We sell split air conditioners for single rooms and make the outdoor half already. We now need the indoor half, a quiet-looking unit that hangs high on a wall or on the face of a ceiling beam.

1. It cools a room of about 10 m² with at least 2 kW, runs on 100 V, and draws no more than 50 W itself.
2. It is at most 900 mm wide, 300 mm high and 210 mm deep, apart from its pipes. With its mounting and pipes it weighs no more than 10 kg.
3. One fitter can hang the unit alone, and take it down again without tools. Its mounting holds 200 N, twice the weight limit.
4. It joins copper lines of 6.35 and 9.52 mm with 45 degree flares (7/16-20 and 5/8-18 UNF), at up to 4.15 MPa. A 9.5 mm cable from outdoors brings mains and carries the call for cooling.
5. Lines, cable and drain leave at the lower right and pass through a 70 mm hole in the wall. A fitter may tug the lines with 50 N.
6. Condensate runs by gravity into a drain hose of 14 mm bore, never uphill. Nothing drips into the room.
7. The remote control aims the air from level to at least 50 degrees below, and the outlet closes when the unit is off. The air can also be aimed 25 degrees to either side, which users change once or twice a season.
8. Users clean the filters without tools, and reach no live part without one. The unit still runs if the remote control is lost.
9. In its carton it survives shocks of 20 times its weight.
10. We need 200,000 a year, at a works cost of no more than 9,000 yen.
11. The maker is a household appliance factory, strong in plastics and light metalwork. Its fin press makes plain fins only, without louvres.

# The design

**What 2 kW asks for**

I plan on 7 m³ of air a minute, an estimate still to be tested. That is 0.14 kg/s, so each kilogram must give up 2,000 / 0.14 = 14 kJ. Plain fins pass heat less well than louvred ones, so the coil needs plenty of surface, and the fan must draw air evenly through all of it.

The other cases are 200 N on the mounting, 4.15 MPa in the tubes, a 50 N tug on the lines, and 20 g in the carton.

**Getting coil and fan into a shallow case**

| Choice | Alternative | Why it loses |
|---|---|---|
| One cross-flow fan, 90 across and 608 long | Axial fans | In a 300 mm case the largest is about 250 across and covers 250 of the coil's 615 mm. Covering the rest takes more motors. |
| Coil folded over the fan, ten tubes a row | Upright flat coil | Between pan and roof of a 255 mm case it has 170 / 21 = 8 tubes a row. Ten would need the full 300 mm of height and more plastic. |
| Wall plate with hooks | Screws through the case | The fitter would hold the unit while driving them. |
| Sideways vanes moved by hand | A second motor | It adds a motor, drivers and leads for a seasonal setting. The cost limit decides. |
| HIPS for chassis, frame and pan | ABS throughout | ABS costs more. I keep it for the grille and flap, which are handled and snap on and off. |

The case comes out at 800 x 255 x 185 mm. Air enters through 21 slots in the grille (0.046 m²) and through the roof (0.018 m²), at 0.117 / 0.064 = 1.8 m/s.

**Coil**

Twenty tubes stand in two rows at 21 mm pitch. They pass through 410 fins at 1.5 mm pitch. Each fin has about 60 cm² a side, so the surface is 0.006 x 2 x 410 = 4.9 m². The flattest part leans at 46 degrees, so water runs down the fins instead of dropping on the fan.

Ten hairpins and nine return bends put the brazing at one end. The belled mouths are the weakest place: 4.15 x 3.55 / 0.35 = 42 MPa, about a fifth of soft copper's tensile strength.

**A fan that can leave its mould**

The blades are about 2.5 mm thick at most and need 0.52 degrees of draft. Over 603 mm that would take 5.5 mm off each face, so a one-piece fan can't be made. Nine segments of 67 mm lose only 0.6 mm a face. They are stacked and welded between two end discs.

The discs clear the tongue by 3 mm and the scroll by 4 mm. The left end turns in an acetal bush, the right on the motor's shaft. Rubber rings under three retainers keep hum out of the case.

**Keeping water where it belongs**

The drain pan lies under the coil's front foot and also forms the outlet's roof. Its back edge rises as the fan's tongue. A 6 mm foam liner makes the channel, and an 8 mm pad covers the back of the cold scroll. Gutters catch the drips from the tube bends at each end.

The channel's bottom is over 5 mm above the lowest point of the drain spigot's bore. The channel is level along its length, so the wall plate has slots for levelling.

**Aiming the air**

A geared stepper turns the flap through 95 degrees. Shut, the flap slopes at 32 degrees; it is level after 32 degrees of travel and points 63 degrees down at the end. Gear friction holds it. Ten vanes in two banks, each tied by a link bar, swing 31 degrees each way.

**Service and mains**

The grille swings up to 85 degrees and is held at about 79 while the two front and two top filters slide out. The mains terminals and the main board sit in a flame-retardant box at the right, behind a screwed lid. A pen hole in the lid leads to the place of a run switch; the board is drawn bare, so the switch itself isn't in the model yet.

**Hanging**

Two 80 mm hooks carry the unit. With its weight 90 mm off the wall and shared evenly, 200 N puts 100 N down and 200 x 90 / 230 / 2 = 39 N outward on each. At the screws the moment is 100 x 5 + 39 x 22 = 1,360 N·mm. Counting only 70 mm of the 1 mm sheet, that is 1,360 / 11.7 = 116 MPa, well below the 200 MPa or more at which DX51D sheet usually yields. Pressing the underside up by 2 mm frees two latches.

**Pieces at 200,000 a year**

| Pieces | Material | Process and what it asks |
|---|---|---|
| Chassis, frame, pan, gutters, caps, display panel | HIPS | Injection moulding: draft, even walls, slides for cross features |
| Grille, flap | ABS | Injection moulding: slots shut off steel on steel |
| Box, lid | ABS V0 | Injection moulding, slides for the lid's tabs and their slots |
| Filter frames, vanes, links | PP | Injection moulding; mesh is die-cut and welded on |
| Retainers, pipe clamp | PP-GF30 | Injection moulding, one pull |
| Fan segments, end discs | SAN | Injection moulding; one resin, so that they weld |
| Fins | Aluminium strip, bought coated | Fin press; collars set the pitch |
| Hairpins, bends, pipes | Copper | Bending and brazing; bends of at least 1.5 diameters |
| End plates, wall plate | Galvanised steel | Progressive die; holes clear of bends |
| Unions, fan hub | Brass, aluminium | Turning from bar |
| Pad, liner | Foam | Moulding, one pull |

Bought in are the fan motor, stepper, terminal block, temperature probes, brazing adaptors, flare nuts, foam tubes, drain hose and screws.

**Order of assembly**

1. Stack the fins, lace and expand the hairpins, braze the coil, and add its gutters.
2. Weld the fan and join it to the motor.
3. Bed the pad on the chassis's back, lay in fan and motor, and screw on the retainers.
4. Fit the coil and clamp its pipes, then fit the pan with its vanes and liner, the stepper and the hose.
5. Screw on the control box and wire it.
6. Clip and screw on the frame; add caps, flap, lid, filters and grille.

**Check against the brief**

| Need | Verdict |
|---|---|
| 1. Cooling, power | To be tested; 2.2 kW and 35 W expected, with a 100 V fan motor |
| 2. Size, mass | Met: 800 x 255 x 185 mm of 900 x 300 x 210, 8.8 kg of 10 |
| 3. Hanging | One fitter, and no tools to unhook it: met, though the flare nuts need spanners. 200 N: 116 MPa in the hooks if they share it evenly; the heavier right side and the wall plugs are to be tested |
| 4. Lines | Met: both flares fit; 42 MPa at most in the coil; the 9.5 mm cable has a clamp and four terminals, one for the call |
| 5. Exit, tug | Exit met: the sleeve tapers from 70 to 69.4 mm, a push fit. Tug: 28 MPa in the pipe clamp for a forward pull; a pull along the pipes, held only by the grip on their foam, and the brazed joints are to be tested |
| 6. Drain | Fall met: level for about 20 mm at the spigot, then falling. No drips: not met yet, because of the tray and sump (see below); sweating elsewhere is to be tested |
| 7. Aim | Met for the blades: level to 63 degrees down (50 asked), shut when off, 31 degrees to each side (25 asked). How closely the air follows them is to be tested |
| 8. Filters, live parts, lost remote | Filters met: they slide out by hand. The run switch must still be added to the board; the lid needs a screwdriver, and a test finger must confirm the rest |
| 9. Shocks | To be tested; about 56 MPa in the motor's retainers |
| 10. Cost | Not costed; HIPS, hand-set vanes and a smaller case serve it. Pieces, tools and labour at 200,000 a year must be summed against 9,000 yen before release |
| 11. Fin press | Met: flat fins with collars, no louvres |

I accept some weak spots. The coil is a single circuit with plain fins. The coil must be lifted to change the motor or bearing. There is no left-hand pipe exit. The cable presses into the pipes' foam where it joins them; this one stays open, as thinned foam may sweat, and the cable must be moved if it does. The fan has two speeds and no feedback, and the unit can call for cooling only.

One I can't accept: the pan's small tray and sump have no foam and may sweat, and nothing may drip into the room. Both need foam on their outside before release, and more room for it: the frame stands about 1 mm from their outer front corners, and the stepper about 2 mm under the tray. The model still lacks both this foam and the room for it.

design.py (build123d, millimetres) builds the pieces and their assembly, and ends with product, the parts list, where each made piece names the folder of its shop programs. Its other words: bodies: what moves as one, the first standing still; joins: how the copies of a body hold; joints: a tree, each at 0 in the pose drawn; after: joints that move first; holds_by: the pair that keeps a setting, or hand, or load; stops: copies that meet at the end of a range; loops: pins that close a linkage; cables: drawn only; order: each copy with the way it comes from, and how far; show: about six seconds of the product at work; stands: false if it is held, hung or bolted down; mounted: what a wall, door or bench holds; in_place: wound, tied or threaded where it sits; limbs: a latch, tab or flap that bends as part of its piece; yearly: how many are made in a year; spec: the ratings, loads, sizes and flows of such a product; turn: leaves its place by turning. Part 1 of 3:

FILE: design.py
"""Wall-mounted indoor unit of a split air conditioner, 2.2 kW class."""
from functools import cache
from math import acos, atan2, cos, degrees, radians, sin, sqrt, tan

from build123d import *


# Case: the wall is y = 0 and the underside z = 0; outlines are (y, z)
WIDTH, HEIGHT, FRONT, SEAM, ROUND = 800, 255, -185, -73, 28
WALL, FRAME_WALL, DRAFT, GAP = 2.5, 3, 0.6, 0.6
LIFT = 246
CREASE, STRIP_TOP, STRIP_X, OUTLET_X = 50, 80.5, 356.3, 350.3
BROW, CHIN, SLOPE = (-158.5, 254), (-106, 0.6), 32
SLOTS, SLOT_Z, SLOT_PITCH, SLOT_H, SLOT_X, GROOVE_X = 21, 99, 6.35, 3.2, 352, 391
SLAT_DEPTH, RIBS, RIB_PITCH, RIB_T = 6, 6, 104, 2
PANEL_X, PANEL_T, LENS_T, EYE_X, EYE_D, EYE_Z = 185, 1.2, 1, 338.5, 13, 64.5
LAMP_X, LAMP_PITCH, LAMP_BAR = 294, 19.5, (60, 2.6)
CAPS, CAP_W, CAP_Z = (-328, 221), 14, (10, 27)  # screw caps in the floor of the outlet
KNOCK_OUT, KNOCK_Y = (254, 309), -45
# Frame behind the grille
LEAN, DAIS_Y, DAIS_X, DAIS_TOP, DAIS_H = 8, -174, 380, 234, 14
HINGE, PIVOT_D, PINCH = (-126, 246), 4, 0.3
GRILLE_OPEN, GRILLE_HELD, TAIL_TIP, DETENT, DETENT_W = 85, 79, (28, -7), 0.75, 15
HINGE_SLOTS = [(-362, 2.5), (286, 4.2)]  # middle and half width: the left one locates, the right one lets the grille grow
CATCH_X, CATCH_Z, CATCH_W, CATCH_T, CATCH_L, CATCH_BARB, GRIP_Z = 386, 74, 8, 2.1, 13, 1.1, 96
FILTER_W, FILTER_H, FILTER_T, FILTER_Z, FILTER_PITCH, EAR_Z = 300, 142, 2, 157, 324, 45
TOP_W, TOP_L, TOP_Y, RAIL_Z, TOP_SLOT, TOP_PITCH = 286, 64, -108, 247.7, (64, 7), (68, 9)
TOP_CLIPS, TOP_CLIP_W, TOP_BARB, ROOM_SENSOR = (-362, -44, 340), 16, (-83, 253.1), (225, -121, 239)
LEAD_SLIT = (-113, 213)  # where the room sensor's leads cross the right partition
DIRECTOR = 0.4  # height of the 90 degree ridges that start the ultrasonic welds
FRAME_SCREWS = [(x, 18) for x in CAPS]
DISPLAY, DISPLAY_SIZE, DISPLAY_HOLES = (298, -174, 67), (102, 20), [(-42, 5), (22, 5)]
# Wall plate and chassis
PLATE_T, PLATE_W, PLATE_H, PLATE_Z = 1, 680, 216, 127
HOOK_X, HOOK_W, HOOK_Z, HOOK_OUT, HOOK_TIP = 210, 80, 115, 6.5, 7
LATCH_X, LATCH_W, LATCH_Z, LATCH_OUT, LATCH_Y, LATCH_BARB = 150, 60, 10, 17, -11, 2
LATCH_EYE = (LATCH_Y + 3.2, (20, 7))  # its middle and size
PLATE_WINDOWS, PLATE_WINDOW, PLATE_HOLE, PLATE_SLOT = (-220, 0, 220), (180, 120), 5, 9
PLATE_HOLES = [(0, 100), *((s * HOOK_X + dx, 100) for s in (-1, 1) for dx in (-25, 25)), (-200, -80), (200, -80)]
BACK, DECK_X, DECK_Z, SHELF_Z, PAD_T = -PLATE_T, 355, 68, 236, 8
SILL, NOSE, SPRUE_Z = (SEAM, 31), (-30, 151), 107
PILOT, CLEAR, SMALL_PILOT, SMALL_CLEAR = 2.8, 3.9, 2.3, 3.2
# Coil
TUBE_D, TUBE_WALL, EXPANDED, TUBE_PITCH, TUBE_OUT, BEND_LEG, SOCKET = 7, 0.4, 7.2, 21, 10, 10, 6
FIRST_TUBE, SLABS, SLAB_TUBES, ROW_SHIFT = (-152, 76), (88, 67, 46), (3, 1, 6), -32
FIN_T, FIN_PITCH, FINS, PACKS, FIN_EDGE, FIN_END, FIN_HOLE = 0.15, 1.5, 10, 41, 6.5, 7, EXPANDED + 0.02
COIL_L, END_T, TAB_Z, TAB_W, EARTH, LEG_PLAY = -351, 1, 172, 16, (-94, 77), 0.5
WASHER_T, LUG_T, LUG_D, LUG_HOLE, CLINCH_D = 0.5, 0.7, 8, 4.3, 5.4  # for an M4 earth screw
GUTTER_W, GUTTER_T, GUTTER_OFF, GUTTER_FALL, GUTTER_Z, GUARD = {-1: 21, 1: 35}, 2, 5, 0.2, 193, (-147, 221)
TAB_OUT = {side: END_T + w + 7 for side, w in GUTTER_W.items()}
WRAP_T, HOSE_WRAP_T, SENSOR_D, SENSOR_L = 7, 4, 5, 22
COIL_R = COIL_L + PACKS * FINS * FIN_PITCH
COIL_X = (COIL_L + COIL_R) / 2
# Fan and motor
FAN, FAN_D, FAN_L, DISC_T = (-68, 120), 90, COIL_L + 4, 2.5
SEGMENTS, SEGMENT_L, BLADES, BLADE_SEAT, SEAT_R = 9, 67, 35, 0.6, (34.1, 42.3)
FAN_R = FAN_L + DISC_T + SEGMENTS * SEGMENT_L
SHAFT_D, SHAFT_FLAT, HUB_D, HUB_L, HUB_IN, SET_SCREW = 8, 3.5, 18, 22, 7, 17
STUB_D, STUB_L, STUB_IN, STUB_HEAD = 5, 33, 8, (8, 2)
MOTOR_X, MOTOR_D, MOTOR_L, MOTOR_HUB = COIL_R + 44, 80, 42, 24
MOUNT_D, MOUNT_W, MOUNT_RIM, SQUEEZE, BUSH_D, STRAP_Z = 34, 8, 3, 0.4, 10, 27
CRADLES = [COIL_L - 15, *(MOTOR_X + s * (MOTOR_L / 2 + MOUNT_RIM + MOUNT_W / 2) for s in (-1, 1))]
# Outlet
PAN_X, PAN_TOP, TRAY_X, CEILING, TONGUE, LIP = 353, 80, -376, 65.5, -111, (-108, 7.6)
TONGUE_GAP, TONGUE_ARC, LINER_T = 3, (205, 229), 6
PAN_SCREWS = [(-363, 42), (334, 42)]
FLAP, FLAP_X, FLAP_EDGES, FLAP_BACK, FLAP_BAND, FLAP_OPEN = (-150, 42.5), 349, (-30, 23), -10.7, 6, 95
FLAP_CLIPS, FLAP_RIB_X = (4, 346), -2.6
STEPPER_X, STEPPER_OFF, STEPPER_EARS, STEPPER_TURN, STEPPER_D, KEY_GRIP = -358.5, 8, 15.5, -55, 5, 0.02
STEPPER_FLATS, COUPLING_D, COUPLING_END, JOURNAL = (4, 10), 8, 11.5, 4.5  # along the shaft, from the stepper's face
VANE_Y, VANE_ARM, VANE_PITCH, VANES, BANKS, LINK_W = -119, 14, 56, 5, (-189, 106), 8
VANE_LUG, LUG_TURN, VANE_GRIP, VANE_BARB = (1.6, 6.5), 60, 0.15, 0.3
VANE_SWING = degrees(acos((TONGUE - VANE_Y + LINK_W / 2) / VANE_ARM))
SPIGOT, SPIGOT_L, HOSE_D, HOSE_BORE, HOSE_R = (369, -140, 63.5), 16, 17, 14, 30  # for drain hose of 14 bore
# Control box
BOX, BOX_W, BOX_H, BOX_D, BOX_T, LID_T, LID_LIP = (346, -110, 157), 82, 138, 33, 2, 2.5, 5
BOX_SCREWS, LID_SCREWS, LID_TABS = [(2, -53), (38, 74.5)], [(-31, -59), (29, -31)], (-14, 24)
BOARD_SIZE, BOARD_T, BOARD_Y, STANDOFF = (74, 86), 1.6, 22, 8.5
BOARD_HOLES = [(x, y) for x in (-33, 33) for y in (-39, 39)]
MAINS_PADS, RUN_SWITCH, PEN_TUBE, SOUNDER = {"N": (-21, -36), "OUT": (-11, -29.5), "L": (2, -29.5)}, (15, 37), 9, (-4, 36.5)
MOTOR_PINS = {net: (9 + 7.92 * k, -36) for k, net in enumerate(("N", "FAN_HI", "FAN_LO"))}  # every other pin of a JST VH plug
PLUGS, RIBBON = {"stepper": (22, 5), "display": (20, 14), "room": (-25, 38), "coil": (-17, 38)}, (29, 6)
BLOCK_AT, BLOCK_PITCH, SIGNAL_EXIT, MAINS_EXIT = (-10, -34), 42, -30, -15
LINK_D, LINK_R, CORD_AT, CORD_TURN, CORD_PITCH, STRAP_T = 9.5, 30, (20, -54), -45, 16, 3.5
# Pipe bundle: corners of its middle line, with their radii
BUNDLE = [((385, -30, 28), 0), ((445, -30, 3), 55), ((452, -26, -92), 58), ((406, 252, -194), 55), ((406, 285, -196), 0)]
BUNDLE_D, BUNDLE_BORE, COLLAR, COLLAR_D, SLEEVE_D, PUTTY_D = 44, 34, (403, 260, -197), 98, 70, 68
DROP_X, PIPE_R, CLAMP, CLAMP_PITCH = 366, 20, (-51, 80), 36
# Tube, wall, place in the bundle, length past it
LIQUID, GAS = (6.35, 0.7, (-6, 12), 12), (9.52, 1.1, (11.5, 1.5), 50)
# SAE 45 degree flares 7/16-20 UNF and 5/8-18 UNF: thread, pitch, hexagon, bore, nut
LIQUID_FLARE, GAS_FLARE = (11.11, 1.27, 14, 4.8, 17), (15.88, 1.411, 17, 7, 22)
UNION_TAIL, UNION_HEX, UNION_RELIEF, UNION_THREAD = 5, 12, 15, 24

FOOT = (Align.CENTER, Align.CENTER, Align.MIN)
WAYS = {"+X": (1, 0, 0), "-X": (-1, 0, 0), "+Y": (0, 1, 0), "-Y": (0, -1, 0), "+Z": (0, 0, 1), "-Z": (0, 0, -1)}


def toward(start, length, angle):
    return (start[0] + length * cos(radians(angle)), start[1] + length * sin(radians(angle)))


def lean(z, back=0):
    """The y of the leaning face that the filters lie on."""
    return DAIS_Y + back + (z - STRIP_TOP) * tan(radians(LEAN))


def about(middle, half):
    return (middle - half, middle + half)


def prism(outline, xs):
    """An outline in (y, z), run along x."""
    with BuildPart() as part:
        with BuildSketch(Plane.YZ.offset(min(xs))):
            Polygon(*outline, align=None) if isinstance(outline, list) else add(outline)
        extrude(amount=abs(xs[1] - xs[0]), dir=(1, 0, 0))
    return part.part


def block(xs, ys, zs, way, corner=0):
    """A block that narrows by the draft toward way."""
    box = Solid.make_box(*(abs(b - a) for a, b in (xs, ys, zs)), Plane((min(xs), min(ys), min(zs))))
    ends = box.faces().sort_by(Axis((0, 0, 0), WAYS[way]))
    base = ends[0].fillet_2d(corner, ends[0].vertices()) if corner else ends[0]
    return Solid.extrude_taper(-base, ends[-1].center() - ends[0].center(), DRAFT)


def turned(outline):
    """An outline in (r, z), revolved about z."""
    with BuildPart() as part:
        with BuildSketch(Plane.XZ):
            Polygon(*outline, align=None)
        revolve(axis=Axis.Z)
    return part.part


def peg(d, length):
    return Solid.make_cone(d / 2, d / 2 - length * tan(radians(DRAFT)), length)


def forward(x, y, z):
    """A place whose z points into the room."""
    return Location((x, y, z), (90, 0, 0))


def along(x, at, way=1):
    """A place whose z runs along the unit."""
    return Location(Plane((x, *at), x_dir=(0, 1, 0), z_dir=(way, 0, 0)))


def post(length):
    """A hollow pillar under z = 0 that ends in a screw boss: its outside and its bore."""
    spread = (length - 11) * tan(radians(DRAFT))
    outside = turned([(0, 0), (3.6, 0), (3.7, -7), (6, -10), (6 + spread, 0.5 - length), (0, 0.5 - length)])
    bore = turned([(0, 0), (PILOT / 2 - 0.05, 0), (PILOT / 2 + 0.05, -9), (4, -12), (4 + spread, -length - 1), (0, -length - 1)])
    return outside, bore


def route(corners):
    """Straights and arcs through corners (point, radius)."""
    points, edges = [Vector(p) for p, _ in corners], []
    start = points[0]
    for before, at, after, (_, radius) in zip(points, points[1:], points[2:], corners[1:]):
        a, b = (at - before).normalized(), (after - at).normalized()
        leg = radius * tan(radians(a.get_angle(b) / 2))
        edges += [Edge.make_line(start, at - a * leg), Edge.make_tangent_arc(at - a * leg, a, at + b * leg)]
        start = at + b * leg
    return Wire([*edges, Edge.make_line(start, points[-1])])


def tube(corners, d, wall):
    path = route(corners)
    with BuildPart() as part:
        with BuildSketch(Plane(path @ 0, z_dir=path % 0)):
            Circle(d / 2)
            if wall:
                Circle(d / 2 - wall, mode=Mode.SUBTRACT)
        sweep(path=path)
    return part.part


# ---------------------------------------------------------------- section of the coil
LINE = [FIRST_TUBE]
for angle, count in zip(SLABS, SLAB_TUBES):
    LINE += [toward(LINE[-1], (k + 1) * TUBE_PITCH, angle) for k in range(count)]
ROW, INNER_ROW = LINE[:-1], [toward(p, TUBE_PITCH, ROW_SHIFT) for p in LINE[1:]]
CHAIN = ROW[::-1] + INNER_ROW  # the tubes in the order of the flow


def beside(row, inward):
    """A line that runs along a row of tubes, and past both its ends."""
    (low, middle, high), knee = SLABS, SLAB_TUBES[0] - (row is INNER_ROW)
    corners = [(0, low, -1), (knee, (low + middle) / 2, 0), (knee + 1, (middle + high) / 2, 0), (-1, high, 1)]
    return [toward(toward(row[k], inward, a - 90), end * FIN_END, a) for k, a, end in corners]


def at_seam(corner):
    """Where a line down the upper slab crosses the seam."""
    return (SEAM, corner[1] - (corner[0] - SEAM) * tan(radians(SLABS[-1])))


FIN_IN = beside(INNER_ROW, FIN_EDGE)
FIN_OUT = [beside(INNER_ROW, -FIN_EDGE)[-1], *beside(ROW, -FIN_EDGE)[::-1], beside(ROW, FIN_EDGE)[0]]
FIN, CHEEK_END = FIN_IN + FIN_OUT, beside(INNER_ROW, FIN_EDGE + 1.5)[-1]


# ---------------------------------------------------------------- case
@cache
def case(inset):
    """The body that frame and grille share, from the seam forward."""
    with BuildSketch() as side:
        with BuildLine():
            Polyline(BROW, (SEAM + 10, HEIGHT + 0.1), (SEAM + 10, -0.2), CHIN)
            SagittaArc(CHIN, (FRONT, CREASE), 2.5)
            Line((FRONT, CREASE), (FRONT, STRIP_TOP))
            TangentArc((FRONT, STRIP_TOP), BROW, tangent=(0, 1))
        make_face()
        fillet([side.vertices().sort_by_distance(p)[0] for p in (BROW, CHIN)], ROUND + 3)
        if inset:
            offset(amount=-inset, kind=Kind.INTERSECTION)
    with BuildPart() as body:
        add(prism(side.sketch, (-WIDTH, WIDTH)))
        add(block(about(0, WIDTH / 2 - inset), (FRONT - 1, SEAM), (-9, HEIGHT + 9), "-Y"), mode=Mode.INTERSECT)
        fillet([e for e in body.edges() if abs(e.center().X) > STRIP_X and e.center().Y < SEAM - 1], ROUND - inset)
    return body.part


def visor(more):
    """The room that the grille takes: all in front of the frame's face, round the strip."""
    knee, top = CREASE + 6 - more, HINGE[1] - more / 2
    relief = [(lean(top, DAIS_H + more), top), (lean(top, DAIS_H + more) + 13, top + 14)] if more >= 0 else [(lean(260, DAIS_H + more), 260)]
    with BuildPart() as room:
        add(prism([(FRONT - 11, knee - 9), (lean(knee, DAIS_H + more), knee), *relief, (FRONT - 11, 260)], (-WIDTH, WIDTH)))
        add(block(about(0, STRIP_X + 0.3 - more), (FRONT - 12, -150), (20, STRIP_TOP - more), "-Y", 5 - more), mode=Mode.SUBTRACT)
    return room.part


def dais(inset):
    """It stands forward into the grille's room and carries the filters."""
    with BuildPart() as part:
        add(prism([(lean(40, inset), 40), (lean(250, inset), 250), (-120, 250), (-120, 40)], (-WIDTH, WIDTH)))
        add(block(about(0, DAIS_X - inset), (FRONT, -130), (41, DAIS_TOP - inset), "-Y"), mode=Mode.INTERSECT)
    return part.part


def grips(more):
    """A recess in each side, where a fingertip gets behind the grille's edge."""
    return [forward(s * (WIDTH / 2 + 14), -132, GRIP_Z) * Solid.make_cone(14 + more, 23 + more, 30) for s in (-1, 1)]


FILTERS = about(COIL_X, FILTER_PITCH / 2)
EARS = [(x + s * FILTER_W / 2, s, FILTER_Z + dz) for x in FILTERS for s in (-1, 1) for dz in (-EAR_Z, EAR_Z)]
ON_FILTERS = [Location((x, lean(FILTER_Z), FILTER_Z), (90 - LEAN, 0, 0)) for x in FILTERS]
ON_RAILS = [Location((x, SEAM, RAIL_Z), (-DRAFT, 0, 0)) * Pos(0, TOP_Y - SEAM) for x in FILTERS]


def on_floor(z, under=0):
    """The point of the outlet's floor at this height, or so far under it."""
    return (LIP[0] + (z - LIP[1]) * (SILL[0] - LIP[0]) / (SILL[1] - LIP[1]), z - under)


def on_grille(point, opened):
    """Where a point of the hinge arm, given from the pivot, lies when the grille is opened so far."""
    return toward(toward(HINGE, point[0], -opened), point[1], 90 - opened)


ARM_FOOT = [(-34, -11.4), (26.5, -9)]  # the lower edge of the hinge arm, which meets the stop
CATCH_Y = lean(CATCH_Z, DAIS_H + FRAME_WALL)  # the edge of the frame that the grille's barbs ride over
BUMP = (on_grille(TAIL_TIP, GRILLE_HELD)[0], on_grille(TAIL_TIP, GRILLE_HELD)[1] + DETENT)


def ear_slots():
    return [block((x - s * 0.5, x + s * 4.6), (lean(z) - 2.8, lean(z) + 6), about(z + 0.2, 4.5), "-Y") for x, s, z in EARS]


def box_window(more, depth, top):
    return block(about(BOX[0], BOX_W / 2 + more), (FRONT + 5, depth), (BOX[2] - BOX_H / 2 - more, BOX[2] + BOX_H / 2 + top), "+Y")


@cache
def frame_room():
    """What is hollow from behind, less what stands in it."""
    edge = beside(ROW, -FIN_EDGE - 1.5)
    partition = [(FRONT, PAN_TOP + 1), (edge[0][0] + 0.5, PAN_TOP + 1.5), *edge[1:3], at_seam(edge[3]), (SEAM, HEIGHT), (FRONT, HEIGHT)]
    with BuildPart() as room:
        add(case(FRAME_WALL))
        add([visor(FRAME_WALL) - dais(FRAME_WALL), *grips(FRAME_WALL)], mode=Mode.SUBTRACT)
        # Floor of the outlet, which folds the lower rail into a V, and its screw wells
        add(prism([on_floor(0), SILL, on_floor(SILL[1], 3), on_floor(0, 3)], about(0, OUTLET_X - 0.5)), mode=Mode.SUBTRACT)
        for x in CAPS:
            well = prism([on_floor(CAP_Z[0] - 1, 1.2), (SEAM, CAP_Z[0] - 1.8), on_floor(SILL[1], 1)], about(x, CAP_W))
            add(well & block(about(x, CAP_W / 2 + 2.4), (LIP[0], SEAM), (0, 40), "+Y"), mode=Mode.SUBTRACT)
            add([block((x + s * 6, x + s * 10), (SEAM - 9.2, SEAM), (CAP_Z[0] + 0.1, CAP_Z[0] + 3.6), "-Y") for s in (-1, 1)])
        # Partitions that shut both end bays off from the intake, and the collar round the control box
        for x in (COIL_L - END_T / 2, COIL_R + END_T / 2):
            add(prism(partition, about(x, 3)) & block(about(x, 1.7), (DAIS_Y, SEAM), (0, HEIGHT + 9), "+Y"), mode=Mode.SUBTRACT)
        add(box_window(4.7, BOX[1] - BOX_D, 0), mode=Mode.SUBTRACT)
        # A narrowing slit pinches the room sensor's leads, and holds them clear of the end plate's cut edge
        add(block(about(COIL_R, 5), (LEAD_SLIT[0], SEAM), about(LEAD_SLIT[1], 1.3), "-Y"))
        # Rails and slits for the top filters, and pockets for the chassis's clips
        add([block((x + s * (TOP_W / 2 - 6), x + s * (TOP_W / 2 + 3)), (-137, SEAM), (RAIL_Z - 2.1, HEIGHT), "+Y") for x in FILTERS for s in (-1, 1)], mode=Mode.SUBTRACT)
        add([block(about(x, TOP_W / 2 + 1.2), (-137, SEAM), (RAIL_Z, RAIL_Z + 4.5), "-Y") for x in FILTERS])
        add([block(about(x, TOP_CLIP_W / 2 + 1), (TOP_BARB[0] - 6, SEAM), (HEIGHT - 4, TOP_BARB[1] + 0.2), "-Y") for x in TOP_CLIPS])
    return room.part


def frame_pockets():
    """Screw wells, hinge slots, and the windows for the detents and the control box."""
    y, z = BUMP
    wells = [block(about(x, CAP_W / 2 + 0.3), (LIP[0] - 2, SEAM - FRAME_WALL), CAP_Z, "+Y") for x in CAPS]
    slots = [block(about(x, half), (-160, HINGE[0] + 6), (DAIS_TOP - 4, 260), "+Y") for x, half in HINGE_SLOTS]
    detents = [prism([(-160, z - 1.4), (y - 0.6, z - 1), BUMP, (y, z + 2.2), (-160, z + 2.6)], about(x, DETENT_W)) & block(about(x, DETENT_W / 2 + 0.3), (-160, y + 1), (200, 230), "+Y") for x, _ in HINGE_SLOTS]
    return [*wells, *slots, *detents, box_window(2.4, -130, 2.4)]


def roof_slots():
    """The top intake, and the windows for the chassis's clips."""
    with BuildPart() as slots:
        with BuildSketch(Plane.XY.offset(HEIGHT - 4)):
            with Locations(*[(x, TOP_Y + 5) for x in FILTERS]), GridLocations(*TOP_PITCH, 4, 5):
                Rectangle(*TOP_SLOT)
            with Locations(*[(x, TOP_BARB[0] - 2.9) for x in TOP_CLIPS]):
                Rectangle(TOP_CLIP_W + 1, 6.1)
        extrude(amount=6)
    return slots.part


def lens_plate(play):
    with BuildSketch() as plate:
        Circle(EYE_D / 2 + 2 + play)
        with Locations((0, -2.5)):
            Rectangle(EYE_X - LAMP_X + LAMP_BAR[0] / 2 + 2 + play, 10 + 2 * play, align=(Align.MAX, Align.CENTER))
    return plate.sketch

def make_frame():
    y, z = BUMP
    with BuildPart() as frame:
        add(case(0))
        add([visor(0) - dais(0), *grips(0)], mode=Mode.SUBTRACT)
        add(frame_room(), mode=Mode.SUBTRACT)
        # Outlet, with anti-drip grooves in its floor
        mouth = prism([(FRONT - 5, CREASE - 0.7), (-170, CREASE - 0.3), (-107.6, 7.5), (-111, -1), (FRONT - 5, -1)], (-WIDTH, WIDTH))
        add(mouth & block(about(0, OUTLET_X + 0.5), (FRONT - 5, SEAM), (-9, 90), "+Y"), mode=Mode.SUBTRACT)
        add([prism([(a - 1, b), (a + 1.4, b + 0.1), (a + 1.4, b + 2)], about(0, OUTLET_X)) for a, b in map(on_floor, (12, 16.5, 21))], mode=Mode.SUBTRACT)
        # Seat of the display panel
        add(block((PANEL_X, STRIP_X + 5), (FRONT - 1, FRONT + PANEL_T), (CREASE - 3, STRIP_TOP + 3), "+Y"), mode=Mode.SUBTRACT)
        with BuildSketch(Plane(forward(EYE_X, FRONT, EYE_Z))):
            add(lens_plate(0.3))
            with Locations((LAMP_X - EYE_X - LAMP_BAR[0] / 2 - 2, -2.5)):  # room for the stub of the lamp lens's gate
                Rectangle(4, 6)
        extrude(amount=-PANEL_T - LENS_T, mode=Mode.SUBTRACT)
        with BuildSketch(Plane(forward(EYE_X, FRONT, EYE_Z))):
            add(lens_plate(-1))
        extrude(amount=-FRAME_WALL - 0.2, mode=Mode.SUBTRACT)
        # Bosses for the display board, and the room sensor's fork in the intake air
        for at in DISPLAY_HOLES:
            add(forward(*DISPLAY) * Pos(*at) * (Solid.make_cone(3, 3.1, DISPLAY[1] - FRONT - 2) - Solid.make_cylinder(SMALL_PILOT / 2, 8.5)))
        add(Location(ROOM_SENSOR, (-90, 0, 0)) * snap_fork(SENSOR_D, 0, lean(ROOM_SENSOR[2], DAIS_H + 2) - ROOM_SENSOR[1], 2))
        # Filter windows, the pockets for their ears, sloping guides that centre them, and the top intake
        add([block(about(x, FILTER_W / 2 - 6), (FRONT + 5, -140), about(FILTER_Z, FILTER_H / 2 - 6), "+Y") for x in FILTERS], mode=Mode.SUBTRACT)
        add([block((x + s * 0.5, x + s * 6.6), (lean(z) - 4.6, lean(z) + 1.2), about(z - 1.2, 5.2), "-Y") for x, s, z in EARS])
        add([*ear_slots(), roof_slots()], mode=Mode.SUBTRACT)
        guide = Rot(0, 0, 90) * prism([(-0.4, -1), (-0.4, 0), (-3.4, 4.5), (-4.5, 4.5), (-4.7, -1)], about(0, 30))
        for at in ON_FILTERS:
            pair = [at * Rot(0, 0, turn) * Pos(FILTER_W / 2) * guide for turn in (0, 180)]
            add([g & block(about(0, WIDTH), (FRONT, -150), about(FILTER_Z, 25), "-Y") for g in pair])
        # At each hinge: two ears and a pin, the stop, and a springy tongue whose bump holds the grille open
        stop = [on_grille((ARM_FOOT[1][0] - back, ARM_FOOT[1][1] - 0.04 * back), GRILLE_OPEN) for back in (1.8, 5)]
        for x, half in HINGE_SLOTS:
            add(block(about(x, half + 2.6), (lean(HINGE[1], DAIS_H + 1.5), HINGE[0] + 3), (HINGE[1] - 5, HEIGHT - 5.5), "+Y"))
            tongue = [(lean(z, 2), z - 4.2), (y + 3.5, z - 3.7), (y + 3.5, z - 1.2), BUMP, (lean(z, 2), z)]
            for outline in (tongue, [*stop, (lean(z, 2.5), stop[1][1] + 0.3), (lean(z, 2.5), z + 2)]):
                add(prism(outline, about(x, DETENT_W)) & block(about(x, DETENT_W / 2), (-160, -120), (200, 230), "+Y"))
        add(frame_pockets(), mode=Mode.SUBTRACT)
        for x, half in HINGE_SLOTS:
            with Locations(along(x, HINGE)):
                Cylinder(PIVOT_D / 2, 2 * half + 1.4)
        with Locations(*[forward(x, SEAM, z) for x, z in FRAME_SCREWS]):
            Cylinder(CLEAR / 2, 2 * FRAME_WALL + 1, mode=Mode.SUBTRACT)
        # Windows for the grille's catches, wide enough for both mouldings' scatter
        add([block(about(s * CATCH_X, CATCH_W / 2 + 1.6), (CATCH_Y - 4.5, CATCH_Y + 1.5), (CATCH_Z - 0.15, CATCH_Z + 5), "+Y") for s in (-1, 1)], mode=Mode.SUBTRACT)
    return frame.part


def make_cap():
    """A wedge that lies flush in the outlet's floor, with a slot to prise it out."""
    (low, high), back, half = (CAP_Z[0] + 0.4, CAP_Z[1] - 0.4), SEAM - FRAME_WALL - 0.1, CAP_W / 2 - 0.2
    front = on_floor(low)[0]
    with BuildPart() as cap:
        add(prism([on_floor(low), (back + 1, low), (back + 1, high), on_floor(high)], about(0, CAP_W)))
        add(block(about(0, half), (front, back), (low, high), "+Z"), mode=Mode.INTERSECT)
        add([cap_room(), block(about(0, 3), (front - 1, front + 2), (low - 1, low + 2), "+Z")], mode=Mode.SUBTRACT)
        with BuildSketch(Plane.XY.offset(low)):  # the barbs are ramped both ways, so that the cap comes out whole
            Polygon((half - 1, SEAM - 9.5), (half - 0.2, SEAM - 9.5), (half + 0.8, SEAM - 8), (half - 0.2, back - 0.5), (half - 1, back - 0.5), align=None)
            mirror(about=Plane.YZ)
        extrude(amount=2.5)
    return cap.part


def cap_room():
    return prism([on_floor(CAP_Z[0], 2.2), (SEAM, CAP_Z[0] - 2.2), (SEAM, CAP_Z[1] - 2.2), on_floor(CAP_Z[1], 2.2)], about(0, CAP_W)) & block(about(0, CAP_W / 2 - 1.5), (LIP[0], 0), (0, 30), "+Z")


def clip_eye(at, opening, d=PIVOT_D, play=0.1):
    """A snap eye for a pin: the bore and its mouth, which opens toward that angle."""
    half = d / 2 - PINCH
    with BuildSketch() as eye:
        with Locations(Location(at, opening)):
            Circle(d / 2 + play)
            Polygon((0, -half), (d / 2 + 0.2, -half), (7, -half - 1.3), (7, half + 1.3), (d / 2 + 0.2, half), (0, half), align=None)
    return eye.sketch


def snap_fork(d, play, foot, half):
    """It holds a pin that lies along x, and is split to its foot at that z, so that both prongs spring."""
    r = d / 2 + 1.7
    with BuildSketch() as fork:
        Circle(r)
        Polygon((-r - 0.2, foot), (r + 0.2, foot), (r, 0), (-r, 0), align=None)
        Polygon((-1.1, foot), (1.1, foot), (1.3, 0), (-1.3, 0), align=None, mode=Mode.SUBTRACT)
        add(clip_eye((0, 0), 90, d, play), mode=Mode.SUBTRACT)
    return prism(fork.sketch, about(0, 3)) & block(about(0, half), (-9, 9), (foot, 6), "+Z")


def slat_bed():
    return block(about(0, SLOT_X + 2.4), (FRONT - 1, -150), about(SLOT_Z + (SLOTS - 1) * SLOT_PITCH / 2, (SLOTS - 1) * SLOT_PITCH / 2 + 4), "+Y") - case(SLAT_DEPTH)


def catch_notches(length):
    ramp = CATCH_Y + CATCH_BARB + 0.2
    notch = [(CATCH_Y - CATCH_L, CATCH_Z), (CATCH_Y, CATCH_Z), (ramp, CATCH_Z - CATCH_BARB - 0.2), (ramp, CATCH_Z - length), (CATCH_Y - CATCH_L, CATCH_Z - length)]
    return [prism(notch, about(s * CATCH_X, CATCH_W / 2 + 0.5)) for s in (-1, 1)]


def hinge_eye():
    """With a slit that lets the upper prong spring."""
    with BuildSketch() as eye:
        add(clip_eye(HINGE, 0))
        with Locations((HINGE[0] - 4, HINGE[1] + 0.8)):
            SlotOverall(10, 1.4)
    return eye.sketch


def make_grille():
    ribs = [-SLOT_X - RIB_T / 2, *((k - (RIBS - 1) / 2) * RIB_PITCH for k in range(RIBS)), SLOT_X + RIB_T / 2]
    with BuildSketch() as arm:  # its tail runs on past the pin, to the detent and the stop
        with Locations(HINGE):
            Polygon(*ARM_FOOT, TAIL_TIP, (TAIL_TIP[0] - 1.8, TAIL_TIP[1] + 1.4), (4, -2.2), (0, 4.6), (-10, 5.9), (-34, 9), align=None)
            Circle(4.6)
        add(hinge_eye(), mode=Mode.SUBTRACT)
    with BuildPart() as slots:  # open between the ribs, and blind grooves over them and round the ends
        for k in range(SLOTS):
            face = FRONT - 2 + (SLOT_Z - STRIP_TOP + k * SLOT_PITCH) ** 2 / 1200
            add(block(about(0, GROOVE_X), (face, face + 21), about(SLOT_Z + k * SLOT_PITCH, SLOT_H / 2), "+Y"))
        bays = [block((a + RIB_T / 2, b - RIB_T / 2), (FRONT, -130), (STRIP_TOP, DAIS_TOP), "+Y") for a, b in zip(ribs, ribs[1:])]
        add(case(1.2) - bays, mode=Mode.SUBTRACT)
    low = CATCH_Z - CATCH_BARB - 0.2
    with BuildPart() as grille:
        add(case(0))
        add(visor(-GAP), mode=Mode.INTERSECT)
        add(case(WALL) - slat_bed(), mode=Mode.SUBTRACT)
        # Hinge arms and catches
        add([prism(arm.sketch, about(x, 3)) & block(about(x, 2.2), (-161, -96), (230, 260), "+Y") & case(1) for x, _ in HINGE_SLOTS])
        for x in (-CATCH_X, CATCH_X):
            add(block(about(x, CATCH_W / 2), (FRONT, CATCH_Y + 5), (low - 0.2, CATCH_Z + CATCH_T), "+Y") & case(1))
            add(prism([(CATCH_Y + CATCH_BARB + 0.8, low), (CATCH_Y + 5.5, low + 2), (CATCH_Y + 5.5, low)], about(x, CATCH_W)), mode=Mode.SUBTRACT)
        add(catch_notches(3), mode=Mode.SUBTRACT)
        add(slots.part, mode=Mode.SUBTRACT)
    return grille.part


def display_marks(play):
    """Receiver window, lamp bar and the three pips, about the receiver's middle."""
    with BuildSketch() as marks:
        Circle(EYE_D / 2 + play)
        with Locations((LAMP_X - EYE_X, -0.5)):
            Rectangle(LAMP_BAR[0] + 2 * play, LAMP_BAR[1] + 2 * play)
        with Locations((LAMP_X - EYE_X, -5)), GridLocations(LAMP_PITCH, 0, 3, 1):
            Rectangle(3 + 2 * play, 1.1 + 2 * play)
    return marks.sketch


def make_panel():
    with BuildPart() as panel:
        with BuildSketch() as face:
            with Locations((PANEL_X + 0.3 - EYE_X, CREASE - EYE_Z)):
                Rectangle(STRIP_X - PANEL_X - 0.4, STRIP_TOP - CREASE - 0.4, align=Align.MIN)
            fillet(face.vertices().group_by(Axis.X)[-1].sort_by(Axis.Y)[-1], 4.6)
            add(display_marks(0.1), mode=Mode.SUBTRACT)
        extrude(amount=PANEL_T)
        for y in (CREASE + 3 - EYE_Z, STRIP_TOP - 3.4 - EYE_Z):  # energy directors, drawn into the frame that they melt into
            add(prism([(y - DIRECTOR, 0), (y + DIRECTOR, 0), (y, -DIRECTOR)], (PANEL_X + 3 - EYE_X, STRIP_X - 4 - EYE_X)))
    return panel.part


def make_lens(lamps):
    """The receiver's round window, or the lamps' bar with a light guide to each lamp."""
    keep = Mode.SUBTRACT if lamps else Mode.INTERSECT
    with BuildPart() as lens:
        for shape, height in ((lens_plate(0), -LENS_T), (display_marks(0), PANEL_T)):
            with BuildSketch():
                add(shape)
                Circle(EYE_D / 2 + (2.5 if lamps else 2), mode=keep)
            extrude(amount=height)
        if lamps:
            add([Location((LAMP_X - EYE_X + k * LAMP_PITCH, -2, -LENS_T), (180, 0, 0)) * peg(3, 7) for k in (-1, 0, 1)])
    return lens.part


def filter_grid(w, h, rows):
    with BuildSketch() as grid:
        RectangleRounded(w, h, 3)
        with GridLocations((w - 9) / 6, (h - 9) / rows, 6, rows):
            RectangleRounded((w - 9) / 6 - 3.5, (h - 9) / rows - 3.5, 2, mode=Mode.SUBTRACT)
    return grid.sketch


def make_filter():
    with BuildPart() as frame:
        with BuildSketch():
            add(filter_grid(FILTER_W, FILTER_H, 3))
            with GridLocations(FILTER_W, 2 * EAR_Z / cos(radians(LEAN)), 2, 2):
                Rectangle(8, 8)
        extrude(amount=FILTER_T)
        add(block(about(0, 15), about(2 - FILTER_H / 2, 1), (FILTER_T, FILTER_T + 4), "+Z"))  # finger tab
    return frame.part


def make_top_filter():
    with BuildPart() as frame:
        with BuildSketch():
            add(filter_grid(TOP_W, TOP_L, 1))
        extrude(amount=FILTER_T)
        add(block(about(0, 15), about(1 - TOP_L / 2, 1), (-5, 0), "-Z"))  # finger tab
    return frame.part


def make_mesh(w, h):
    with BuildPart() as mesh:
        with BuildSketch():
            RectangleRounded(w - 5, h - 7, 2)
        extrude(amount=0.5)
    return mesh.part


# ---------------------------------------------------------------- chassis
COIL_SCREWS, GUTTER_SCREWS = ([(COIL_L - TAB_OUT[-1], z), (COIL_R + TAB_OUT[1], z)] for z in (TAB_Z, GUTTER_Z))
STRAP_SCREWS = [(x, FAN[1] + dz) for x in CRADLES for dz in (-STRAP_Z, STRAP_Z)]
CLAMP_SCREWS = [(x, *CLAMP) for x in about(DROP_X, CLAMP_PITCH / 2)]
POSTS = [*((x, SEAM, z) for x, z in (*COIL_SCREWS, *GUTTER_SCREWS, PAN_SCREWS[0])), *((x, FAN[0], z) for x, z in STRAP_SCREWS),
         *CLAMP_SCREWS, *((BOX[0] + dx, BOX[1], BOX[2] + dz) for dx, dz in BOX_SCREWS)]


def scroll(more):
    """The air's side of the fan casing, from the sill to the top band."""
    knee = toward(SILL, 46, 36)
    with BuildSketch() as air:
        with BuildLine():
            Polyline(NOSE, (-20, 170), (-27, SHELF_Z - 5), (-27, SHELF_Z), (BACK - WALL, SHELF_Z + 0.5), (BACK - WALL, 250.6), (-90, 251.8), toward(SILL, -21, 36), knee)
            TangentArc(knee, NOSE, tangent=toward((0, 0), 1, 36))
        make_face()
        if more:
            offset(amount=more)
    return air.sketch


def latch_rooms(x):
    return [block(about(x, half), (SEAM, y), (2.8, top), "+Y") for half, y, top in ((9.5, -LATCH_OUT - 7, LATCH_Z + 4), (6, LATCH_Y, LATCH_Z + 1.2))]


@cache
def chassis_rooms():
    """What is hollow from the front and from behind."""
    with BuildPart() as front:
        add(block(about(0, WIDTH / 2 - 1 - WALL), (SEAM, BACK - WALL), (1 + WALL, HEIGHT - 1 - WALL), "+Y", ROUND - 1 - WALL))
        add(block((COIL_L, DECK_X + 0.7), (SEAM, 0), (-9, DECK_Z + 0.7), "-Y"), mode=Mode.SUBTRACT)
        cheeks = prism([(0, 0), (SEAM, 0), at_seam(CHEEK_END), CHEEK_END, (CHEEK_END[0] + 1, HEIGHT), (0, HEIGHT)], (-WIDTH, WIDTH))
        add(cheeks & block((COIL_L - 2.3, COIL_R + 2.3), (SEAM, 0), (-9, HEIGHT + 9), "-Y"), mode=Mode.SUBTRACT)
        add(prism(scroll(0), (-WIDTH, WIDTH)) & block((COIL_L + 0.8, COIL_R - 0.8), (SEAM, 0), (0, HEIGHT), "+Y"))
    notch = block((376, WIDTH), (SEAM, BACK - 5), (-9, 56), "+Y")
    shaft = prism(Pos(FAN[0] - 5, FAN[1]) * SlotOverall(32, HUB_D + 4), (COIL_L - 4, COIL_R + 4))
    # The recess under the scroll runs on into the pipe bay, so that the tails can also leave to the rear or downward
    recess = block((COIL_L + 0.8, COIL_R - 0.8), (SEAM + WALL, BACK), (3.6, SHELF_Z - 1), "-Y") + block((COIL_R - 9, DECK_X + 2), (-55, BACK), (3.6, 54), "-Y")
    deck = block((COIL_R + 1.8, DECK_X - 1.8), (SEAM + WALL, BACK), (3.6, DECK_Z - 1.8), "-Y")
    rear_exit = block((DECK_X - 25, WIDTH / 2 - 7), (BACK - WALL - 0.1, BACK), (7, 53), "-Y", 20)
    return [front.part, notch, shaft, *latch_rooms(-LATCH_X), *latch_rooms(LATCH_X)], [recess - prism(scroll(WALL), (-WIDTH, WIDTH)), deck, rear_exit]


def post_bores():
    return [forward(*at) * post(BACK - at[1])[1] for at in POSTS]


def make_chassis():
    front, behind = chassis_rooms()
    (y, z), bosses = TOP_BARB, [*FRAME_SCREWS, PAN_SCREWS[1]]
    with BuildPart() as chassis:
        add(block(about(0, WIDTH / 2 - 1), (SEAM, BACK), (1, HEIGHT - 1), "+Y", ROUND - 1))
        for room in front + behind:
            add(room, mode=Mode.SUBTRACT)
        # Shelf that shuts the blind end of the outlet, and the clips for the frame's roof
        add(block((COIL_R - 0.5, OUTLET_X - 1), (TONGUE + 1, SEAM), (DECK_Z - WALL, DECK_Z - 0.1), "-Y"))
        clip = [(SEAM, z - 1.6), (SEAM, z), (y, z), (y, z + 0.8), (y - 1, z + 0.8), (y - 5, z - 0.3), (y - 5, z - 1.4)]
        add([prism(clip, about(x, TOP_CLIP_W)) & block(about(x, TOP_CLIP_W / 2), (y - 6, SEAM), (240, 260), "-Y") for x in TOP_CLIPS])
        # Cradles for the bearing, the motor and the pipes, and screw posts
        for x in CRADLES:
            add(block(about(x, 1.8), (FAN[0], BACK - 2), about(FAN[1], STRAP_Z), "-Y") - along(x, FAN) * Solid.make_cylinder(MOUNT_D / 2 - SQUEEZE, 8, Plane.XY.offset(-4)))
        add(block(about(DROP_X, CLAMP_PITCH / 2), (-12, BACK - 2), about(CLAMP[1], 1.5), "-Y"))
        add([forward(*at) * post(BACK - at[1])[0] for at in POSTS])
        add(post_bores(), mode=Mode.SUBTRACT)
        add([forward(x, SEAM + 1, z) * Rot(180, 0, 0) * peg(7.4, 10) for x, z in bosses])
        with Locations(*[forward(x, SEAM, z) for x, z in bosses]):
            Cylinder(PILOT / 2, 24, mode=Mode.SUBTRACT)
        # Windows for the plate's hooks; latches that drop into its lower flanges, and let go when the underside is pressed up
        add([block(about(s * HOOK_X, HOOK_W / 2 + 3), (-HOOK_OUT - 2, BACK), (SHELF_Z - 6, PLATE_Z + HOOK_Z + 0.03), "-Y") for s in (-1, 1)], mode=Mode.SUBTRACT)
        for x in (-LATCH_X, LATCH_X):
            arm = block(about(x, 8.5), (-LATCH_OUT - 7, -4), (3, LATCH_Z + 3.2), "+Y") - block(about(x, 10), (-LATCH_OUT - 1, 0), (2, LATCH_Z + 0.7), "-Y")
            add(arm - latch_rooms(x)[1])
            barb = [(LATCH_Y, LATCH_Z + 1), (LATCH_Y, LATCH_Z - LATCH_BARB), (LATCH_Y + 1, LATCH_Z - LATCH_BARB), (LATCH_Y + 6.5, LATCH_Z + 1)]
            add(prism(barb, about(x, 6)) & block(about(x, 5), (LATCH_Y, 0), (0, 20), "+Y"))
        add(forward(0, -9.5, SPRUE_Z) * Rot(180, 0, 0) * peg(4.8, BACK + 9.5))  # stub of the sprue
        # Pipe knock-out in the underside: two score lines, and a thin wall between them that snaps off at its step
        add([block(about(x, 0.9), (KNOCK_Y, BACK), (-3, 2.6), "-Y") for x in KNOCK_OUT], mode=Mode.SUBTRACT)
        add(block((KNOCK_OUT[0] + 2, KNOCK_OUT[1] - 2), (KNOCK_Y, BACK), (2.9, 6), "-Y"), mode=Mode.SUBTRACT)
    return chassis.part


def make_scroll_pad():
    """It covers the back of the cold scroll, so that room air doesn't sweat on it."""
    with BuildPart() as pad:
        add(prism(scroll(WALL + PAD_T) - scroll(WALL), (-WIDTH, WIDTH)))
        add(block((COIL_L + 1.8, COIL_R - 1.8), (SEAM + WALL + 1, BACK - 0.5), (SILL[1] - 7.5, SHELF_Z - 14), "+Y"), mode=Mode.INTERSECT)
        add(forward(0, 0, SPRUE_Z) * peg(8, 12), mode=Mode.SUBTRACT)
    return pad.part


def bent(points, t):
    """The section of a strip t thick along these points, bent at an inner radius of t."""
    with BuildSketch() as section:
        with BuildLine():
            FilletPolyline(*points, radius=1.5 * t)
        trace(line_width=t)
    return section.sketch

def make_wall_plate():
    """It hangs by its middle screw and is levelled in the slots; two screws stand right under each hook."""
    mid, out, top, foot = -PLATE_T / 2, PLATE_T / 2 - HOOK_OUT, HOOK_Z - PLATE_T / 2, LATCH_Z - PLATE_Z - PLATE_T / 2
    with BuildPart() as plate:
        with BuildSketch(Plane.XZ):
            RectangleRounded(PLATE_W, PLATE_H, 5)
            with Locations(*[(x, 0) for x in PLATE_WINDOWS]):
                RectangleRounded(*PLATE_WINDOW, 10, mode=Mode.SUBTRACT)
            with Locations(PLATE_HOLES[0]):
                Circle(PLATE_HOLE / 2, mode=Mode.SUBTRACT)
            with Locations(*PLATE_HOLES[1:]):
                SlotOverall(PLATE_SLOT, PLATE_HOLE, 90, mode=Mode.SUBTRACT)
        extrude(amount=PLATE_T)
        hook = bent([(mid, PLATE_H / 2), (mid, top), (out, top), (out, HOOK_Z + HOOK_TIP)], PLATE_T)
        flange = bent([(mid, -PLATE_H / 2), (mid, foot), (-LATCH_OUT, foot)], PLATE_T)
        for s in (-1, 1):
            add([prism(hook, about(s * HOOK_X, HOOK_W / 2)), prism(flange, about(s * LATCH_X, LATCH_W / 2))])
        with BuildSketch(Plane.XY.offset(foot)), Locations(*[(s * LATCH_X, LATCH_EYE[0]) for s in (-1, 1)]):
            RectangleRounded(*LATCH_EYE[1], 1)
        extrude(amount=PLATE_T, both=True, mode=Mode.SUBTRACT)
    return plate.part


# ---------------------------------------------------------------- coil
def make_fin_pack():
    # The strip is bought with a hydrophilic coat of 2 microns, so that water runs down the fins as a film
    with BuildPart() as pack:
        for k in range(FINS):
            with BuildSketch(Plane.XY.offset(k * FIN_PITCH)):
                Polygon(*FIN, align=None)
        extrude(amount=FIN_T)
        with Locations(*CHAIN):
            Cylinder(FIN_HOLE / 2 + FIN_T, FINS * FIN_PITCH, align=FOOT)
            Cylinder(FIN_HOLE / 2, FINS * FIN_PITCH, align=FOOT, mode=Mode.SUBTRACT)
    return pack.part


END_PLATE = [FIN_IN[0], (TONGUE - 10, PAN_TOP + 2), (TONGUE + 2.5, PAN_TOP + 2), (TONGUE + 2.5, DECK_Z + 1.5), (SEAM, DECK_Z + 1.5),
             (SEAM, FAN[1] - 11), (SEAM - 7, FAN[1] - 8), (SEAM - 7, FAN[1] + 8), (SEAM, FAN[1] + 11),
             (SEAM, TAB_Z - TAB_W / 2 - 2), (SEAM - 4, TAB_Z - TAB_W / 2 - 2), (SEAM - 4, TAB_Z - TAB_W / 2),
             (SEAM - 4, TAB_Z + TAB_W / 2), (SEAM - 4, TAB_Z + TAB_W / 2 + 2), (SEAM, TAB_Z + TAB_W / 2 + 2), at_seam(CHEEK_END), CHEEK_END, *FIN_OUT]


# One leg of each hairpin has a round hole; the other has a short slot, which takes up the scatter of the bend's span
LEG_SLOTS = [[toward(b, s * LEG_PLAY, degrees(atan2(b[1] - a[1], b[0] - a[0]))) for s in (-1, 1)] for a, b in zip(CHAIN[::2], CHAIN[1::2])]


def make_end_plate(side):
    """The plate lies against the fins at x = 0, with its tab turned away from them."""
    with BuildPart() as plate:
        with BuildSketch(Plane.YZ):
            Polygon(*END_PLATE, align=None)
            with Locations(*CHAIN[::2]):
                Circle(FIN_HOLE / 2, mode=Mode.SUBTRACT)
            for middle, (_, end) in zip(CHAIN[1::2], LEG_SLOTS):
                SlotCenterPoint(middle, end, FIN_HOLE, mode=Mode.SUBTRACT)
            with Locations(EARTH):
                Circle(CLINCH_D / 2, mode=Mode.SUBTRACT)
        extrude(amount=END_T, dir=(side, 0, 0))
        with BuildSketch(Plane.XY.offset(TAB_Z)):
            add(bent([(side * END_T / 2, SEAM - 4), (side * END_T / 2, SEAM - END_T / 2), (side * (TAB_OUT[side] + 6), SEAM - END_T / 2)], END_T))
        extrude(amount=TAB_W / 2, both=True)
        with Locations(forward(side * TAB_OUT[side], SEAM, TAB_Z)):
            Cylinder(CLEAR / 2, 4, mode=Mode.SUBTRACT)
    return plate.part


def ahead_of(line, side):
    """All that lies in front of a line on the end plate, and falls back as it leaves the plate."""
    outline = [(0, *p) for p in (*line, (FRONT - 50, line[-1][1]), (FRONT - 50, line[0][1]))]
    return Solid.extrude(Face(Wire.make_polygon(outline)), (side * 90, 90 * GUTTER_FALL, 0))


def make_gutter(side):
    """Bedded on the end plate at x = 0, under the sweating bends; its floor falls toward a tall guard, along which the drips run into the pan."""
    w, (front, top) = GUTTER_W[side], GUARD
    with BuildPart() as gutter:
        add(ahead_of(beside(INNER_ROW, GUTTER_OFF + GUTTER_T), side))
        add(block(about(0, w), (front, -10), (PAN_TOP + 2, HEIGHT), "-Y"), mode=Mode.INTERSECT)
        wet = ahead_of(beside(INNER_ROW, GUTTER_OFF), side)
        add([wet & block(about(0, half), (front, 0), (low, 2 * HEIGHT), "+Y") for half, low in ((w - 2.9, 0), (2 * w, top - 1))], mode=Mode.SUBTRACT)
        with BuildSketch(Plane(forward(side * (w + 5), SEAM, GUTTER_Z))):  # ear
            RectangleRounded(14, 11, 1)
            with Locations((side * (TAB_OUT[side] - END_T - w - 5), 0)):
                Circle(CLEAR / 2, mode=Mode.SUBTRACT)
        extrude(amount=WALL)
    return gutter.part


HAIRPIN_LEG = COIL_R - COIL_L + 2 * END_T + TUBE_OUT + 2


def u_tube(d, wall, leg):
    """Both mouths lie at z = 0, one at the origin and one a pitch along x."""
    with BuildPart() as part:
        with BuildLine(Plane.XZ) as path:
            Line((0, 0), (0, leg))
            TangentArc((0, leg), (TUBE_PITCH, leg), tangent=(0, 1))
            Line((TUBE_PITCH, leg), (TUBE_PITCH, 0))
        with BuildSketch():
            Circle(d / 2)
            Circle(d / 2 - wall, mode=Mode.SUBTRACT)
        sweep(path=path.wire())
    return part.part


def make_hairpin():
    """With its legs expanded into the fins, which thins their wall; each mouth is belled to seat a bend, and flared to hold the filler."""
    r, end, bell = EXPANDED / 2, HAIRPIN_LEG - 1, TUBE_D / 2 + 0.05
    bore, wall = sqrt(r**2 - TUBE_WALL * (TUBE_D - TUBE_WALL)), TUBE_WALL - 0.05
    mouth = [(bore, SOCKET + 1), (bell, SOCKET - 0.1), (bell, 1.2), (bell + 0.5, 0)]
    leg = [*mouth, *((x + wall, z) for x, z in mouth[:0:-1]), (r, SOCKET + 1), (r, end - 2), (TUBE_D / 2, end), (TUBE_D / 2 - TUBE_WALL, end), (bore, end - 2)]
    with BuildPart() as hairpin:
        add(Pos(0, 0, end) * u_tube(TUBE_D, TUBE_WALL, 1))
        with Locations((0, 0), (TUBE_PITCH, 0)):
            add(turned(leg))
    return hairpin.part


def make_return_bend():
    return u_tube(TUBE_D, TUBE_WALL, BEND_LEG)


MOUTH = COIL_R + END_T + TUBE_OUT
TAIL_X = MOUTH + 2  # where the pipes start, in their adaptors


def make_adaptor(pipe):
    """A spigot of the coil tube's size, and a socket for the pipe."""
    r, socket, seat = TUBE_D / 2, pipe[0] / 2 + 0.05, TAIL_X - MOUTH
    return turned([(r, -SOCKET), (r, 0.3), (socket + 0.7, seat - 0.5), (socket + 0.7, seat + SOCKET), (socket, seat + SOCKET), (socket, seat), (r - 0.7, seat), (r - 0.7, -SOCKET)])


def in_bundle(dy, dz, past, x=DROP_X, bend=PIPE_R):
    """The corners of a line that lies dy, dz off the middle of the bundle, from its bend at x."""
    points = [Vector(p) for p, _ in BUNDLE]
    ways = [(b - a).normalized() for a, b in zip(points, points[1:])]
    off = Vector(0, dy, 0) + ways[0].cross(Vector(0, 1, 0)) * dz
    corners = [(points[0] + off + ways[0] * ((x - points[0].X - off.X) / ways[0].X), bend)]
    for at, a, b, (_, radius) in zip(points[1:], ways, ways[1:], BUNDLE[1:]):
        shift = off - a * (off.dot(a + b) / a.dot(a + b))
        corners.append((at + shift, round(radius - off.dot((b - a * a.dot(b)).normalized()))))
        off = shift - b * shift.dot(b)
    return [*corners, (points[-1] + off + ways[-1] * past, 0)]


LIQUID_RUN, GAS_RUN = ([((TAIL_X, *at), 0), ((DROP_X, *at), PIPE_R), *in_bundle(*pipe[2], pipe[3])] for pipe, at in ((LIQUID, CHAIN[0]), (GAS, CHAIN[-1])))
HOSE_RUN = [(Vector(SPIGOT) + (0, 1, 0), 0), (Vector(SPIGOT) + (0, SPIGOT_L + 12, 0), HOSE_R), *in_bundle(-6.4, -6.4, 3, SPIGOT[0], HOSE_R)]
ON_GAS = along(TAIL_X + SOCKET + 0.5, CHAIN[-1]) * Rot(0, 0, SLABS[-1])
ON_PROBE = ON_GAS * Pos((GAS[0] + SENSOR_D) / 2)


def make_liquid_pipe():
    return tube(LIQUID_RUN, *LIQUID[:2])


def make_gas_pipe():
    return tube(GAS_RUN, *GAS[:2])


def make_wrap(run, d, t, bare):
    """A tight foam tube, so that a cold line doesn't sweat inside the case; it ends against the bundle's lagging."""
    start, turn = Vector(run[0][0]), run[2][0]
    way = (run[3][0] - turn).normalized()
    leg = run[2][1] * tan(radians(way.get_angle(turn - Vector(run[1][0])) / 2))
    end = turn + way * max((Vector(BUNDLE[0][0]) - turn).dot(way), leg + 1)
    with BuildPart() as wrap:
        add(tube([(start + (Vector(run[1][0]) - start).normalized() * bare, 0), *run[1:3], (end, 0)], d + 2 * t, t + 0.2))
        add(Location(Plane(BUNDLE[0][0], z_dir=way)) * ring(2 * BUNDLE_D, 0, BUNDLE_D), mode=Mode.SUBTRACT)
        if run is GAS_RUN:  # it covers the coil's probe too
            add(ON_PROBE * ring(SENSOR_D + 1.4, 0, SENSOR_L + 1), mode=Mode.SUBTRACT)
    return wrap.part


def make_strap(pitch, clear):
    """A bar that two screws draw down on the pipes' foam, or on the cable's sheath."""
    with BuildPart() as strap:
        add(block(about(0, pitch / 2 + 4), about(0, 4), (0, STRAP_T), "+Z", 2))
        with GridLocations(pitch, 0, 2, 1):
            Hole(clear / 2)
    return strap.part


def union_outline(pipe, flare):
    """(r, z) from the hexagon to the tip of the 45 degree cone."""
    r, root, tip = flare[0] / 2, round(flare[0] / 2 - 0.8 * flare[1], 1), flare[3] / 2 + 0.4
    return [(root, UNION_HEX), (root, UNION_RELIEF), (r, UNION_RELIEF), (r, UNION_THREAD), (tip, UNION_THREAD + r - tip)]


def socket_d(pipe):
    return round(pipe[0] + 0.1, 1)


def make_union(pipe, flare):
    outline = union_outline(pipe, flare)
    with BuildPart() as union:
        Cylinder(socket_d(pipe) / 2 + 1.5, UNION_TAIL, align=FOOT)
        with BuildSketch(Plane.XY.offset(UNION_TAIL)):
            RegularPolygon(flare[2] / 2, 6, major_radius=False)
        extrude(amount=UNION_HEX - UNION_TAIL)
        add(turned([(0, UNION_HEX), *outline, (0, outline[-1][1])]))
        Cylinder(flare[3] / 2, 2 * UNION_THREAD, align=FOOT, mode=Mode.SUBTRACT)
        Cylinder(socket_d(pipe) / 2, SOCKET, align=FOOT, mode=Mode.SUBTRACT)
    return union.part


def make_flare_nut(pipe, flare):
    r, bore = flare[0] / 2, pipe[0] / 2 + 0.1
    with BuildPart() as nut:
        with BuildSketch(Plane.XY.offset(UNION_RELIEF + 1)):
            RegularPolygon(flare[4] / 2, 6, major_radius=False)
        extrude(amount=12)
        add(turned([(0, UNION_THREAD + 4), (flare[4] / 2 - 0.5, UNION_THREAD + 4), (bore + 2, UNION_THREAD + 10), (0, UNION_THREAD + 10)]))
        add(turned([(0, 0), (r, 0), (r, UNION_THREAD), (bore, UNION_THREAD + r - bore), (bore, 40), (0, 40)]), mode=Mode.SUBTRACT)
    return nut.part


def ring(d, bore, length):
    with BuildPart() as part:
        Cylinder(d / 2, length, align=FOOT)
        if bore:
            Hole(bore / 2)
    return part.part
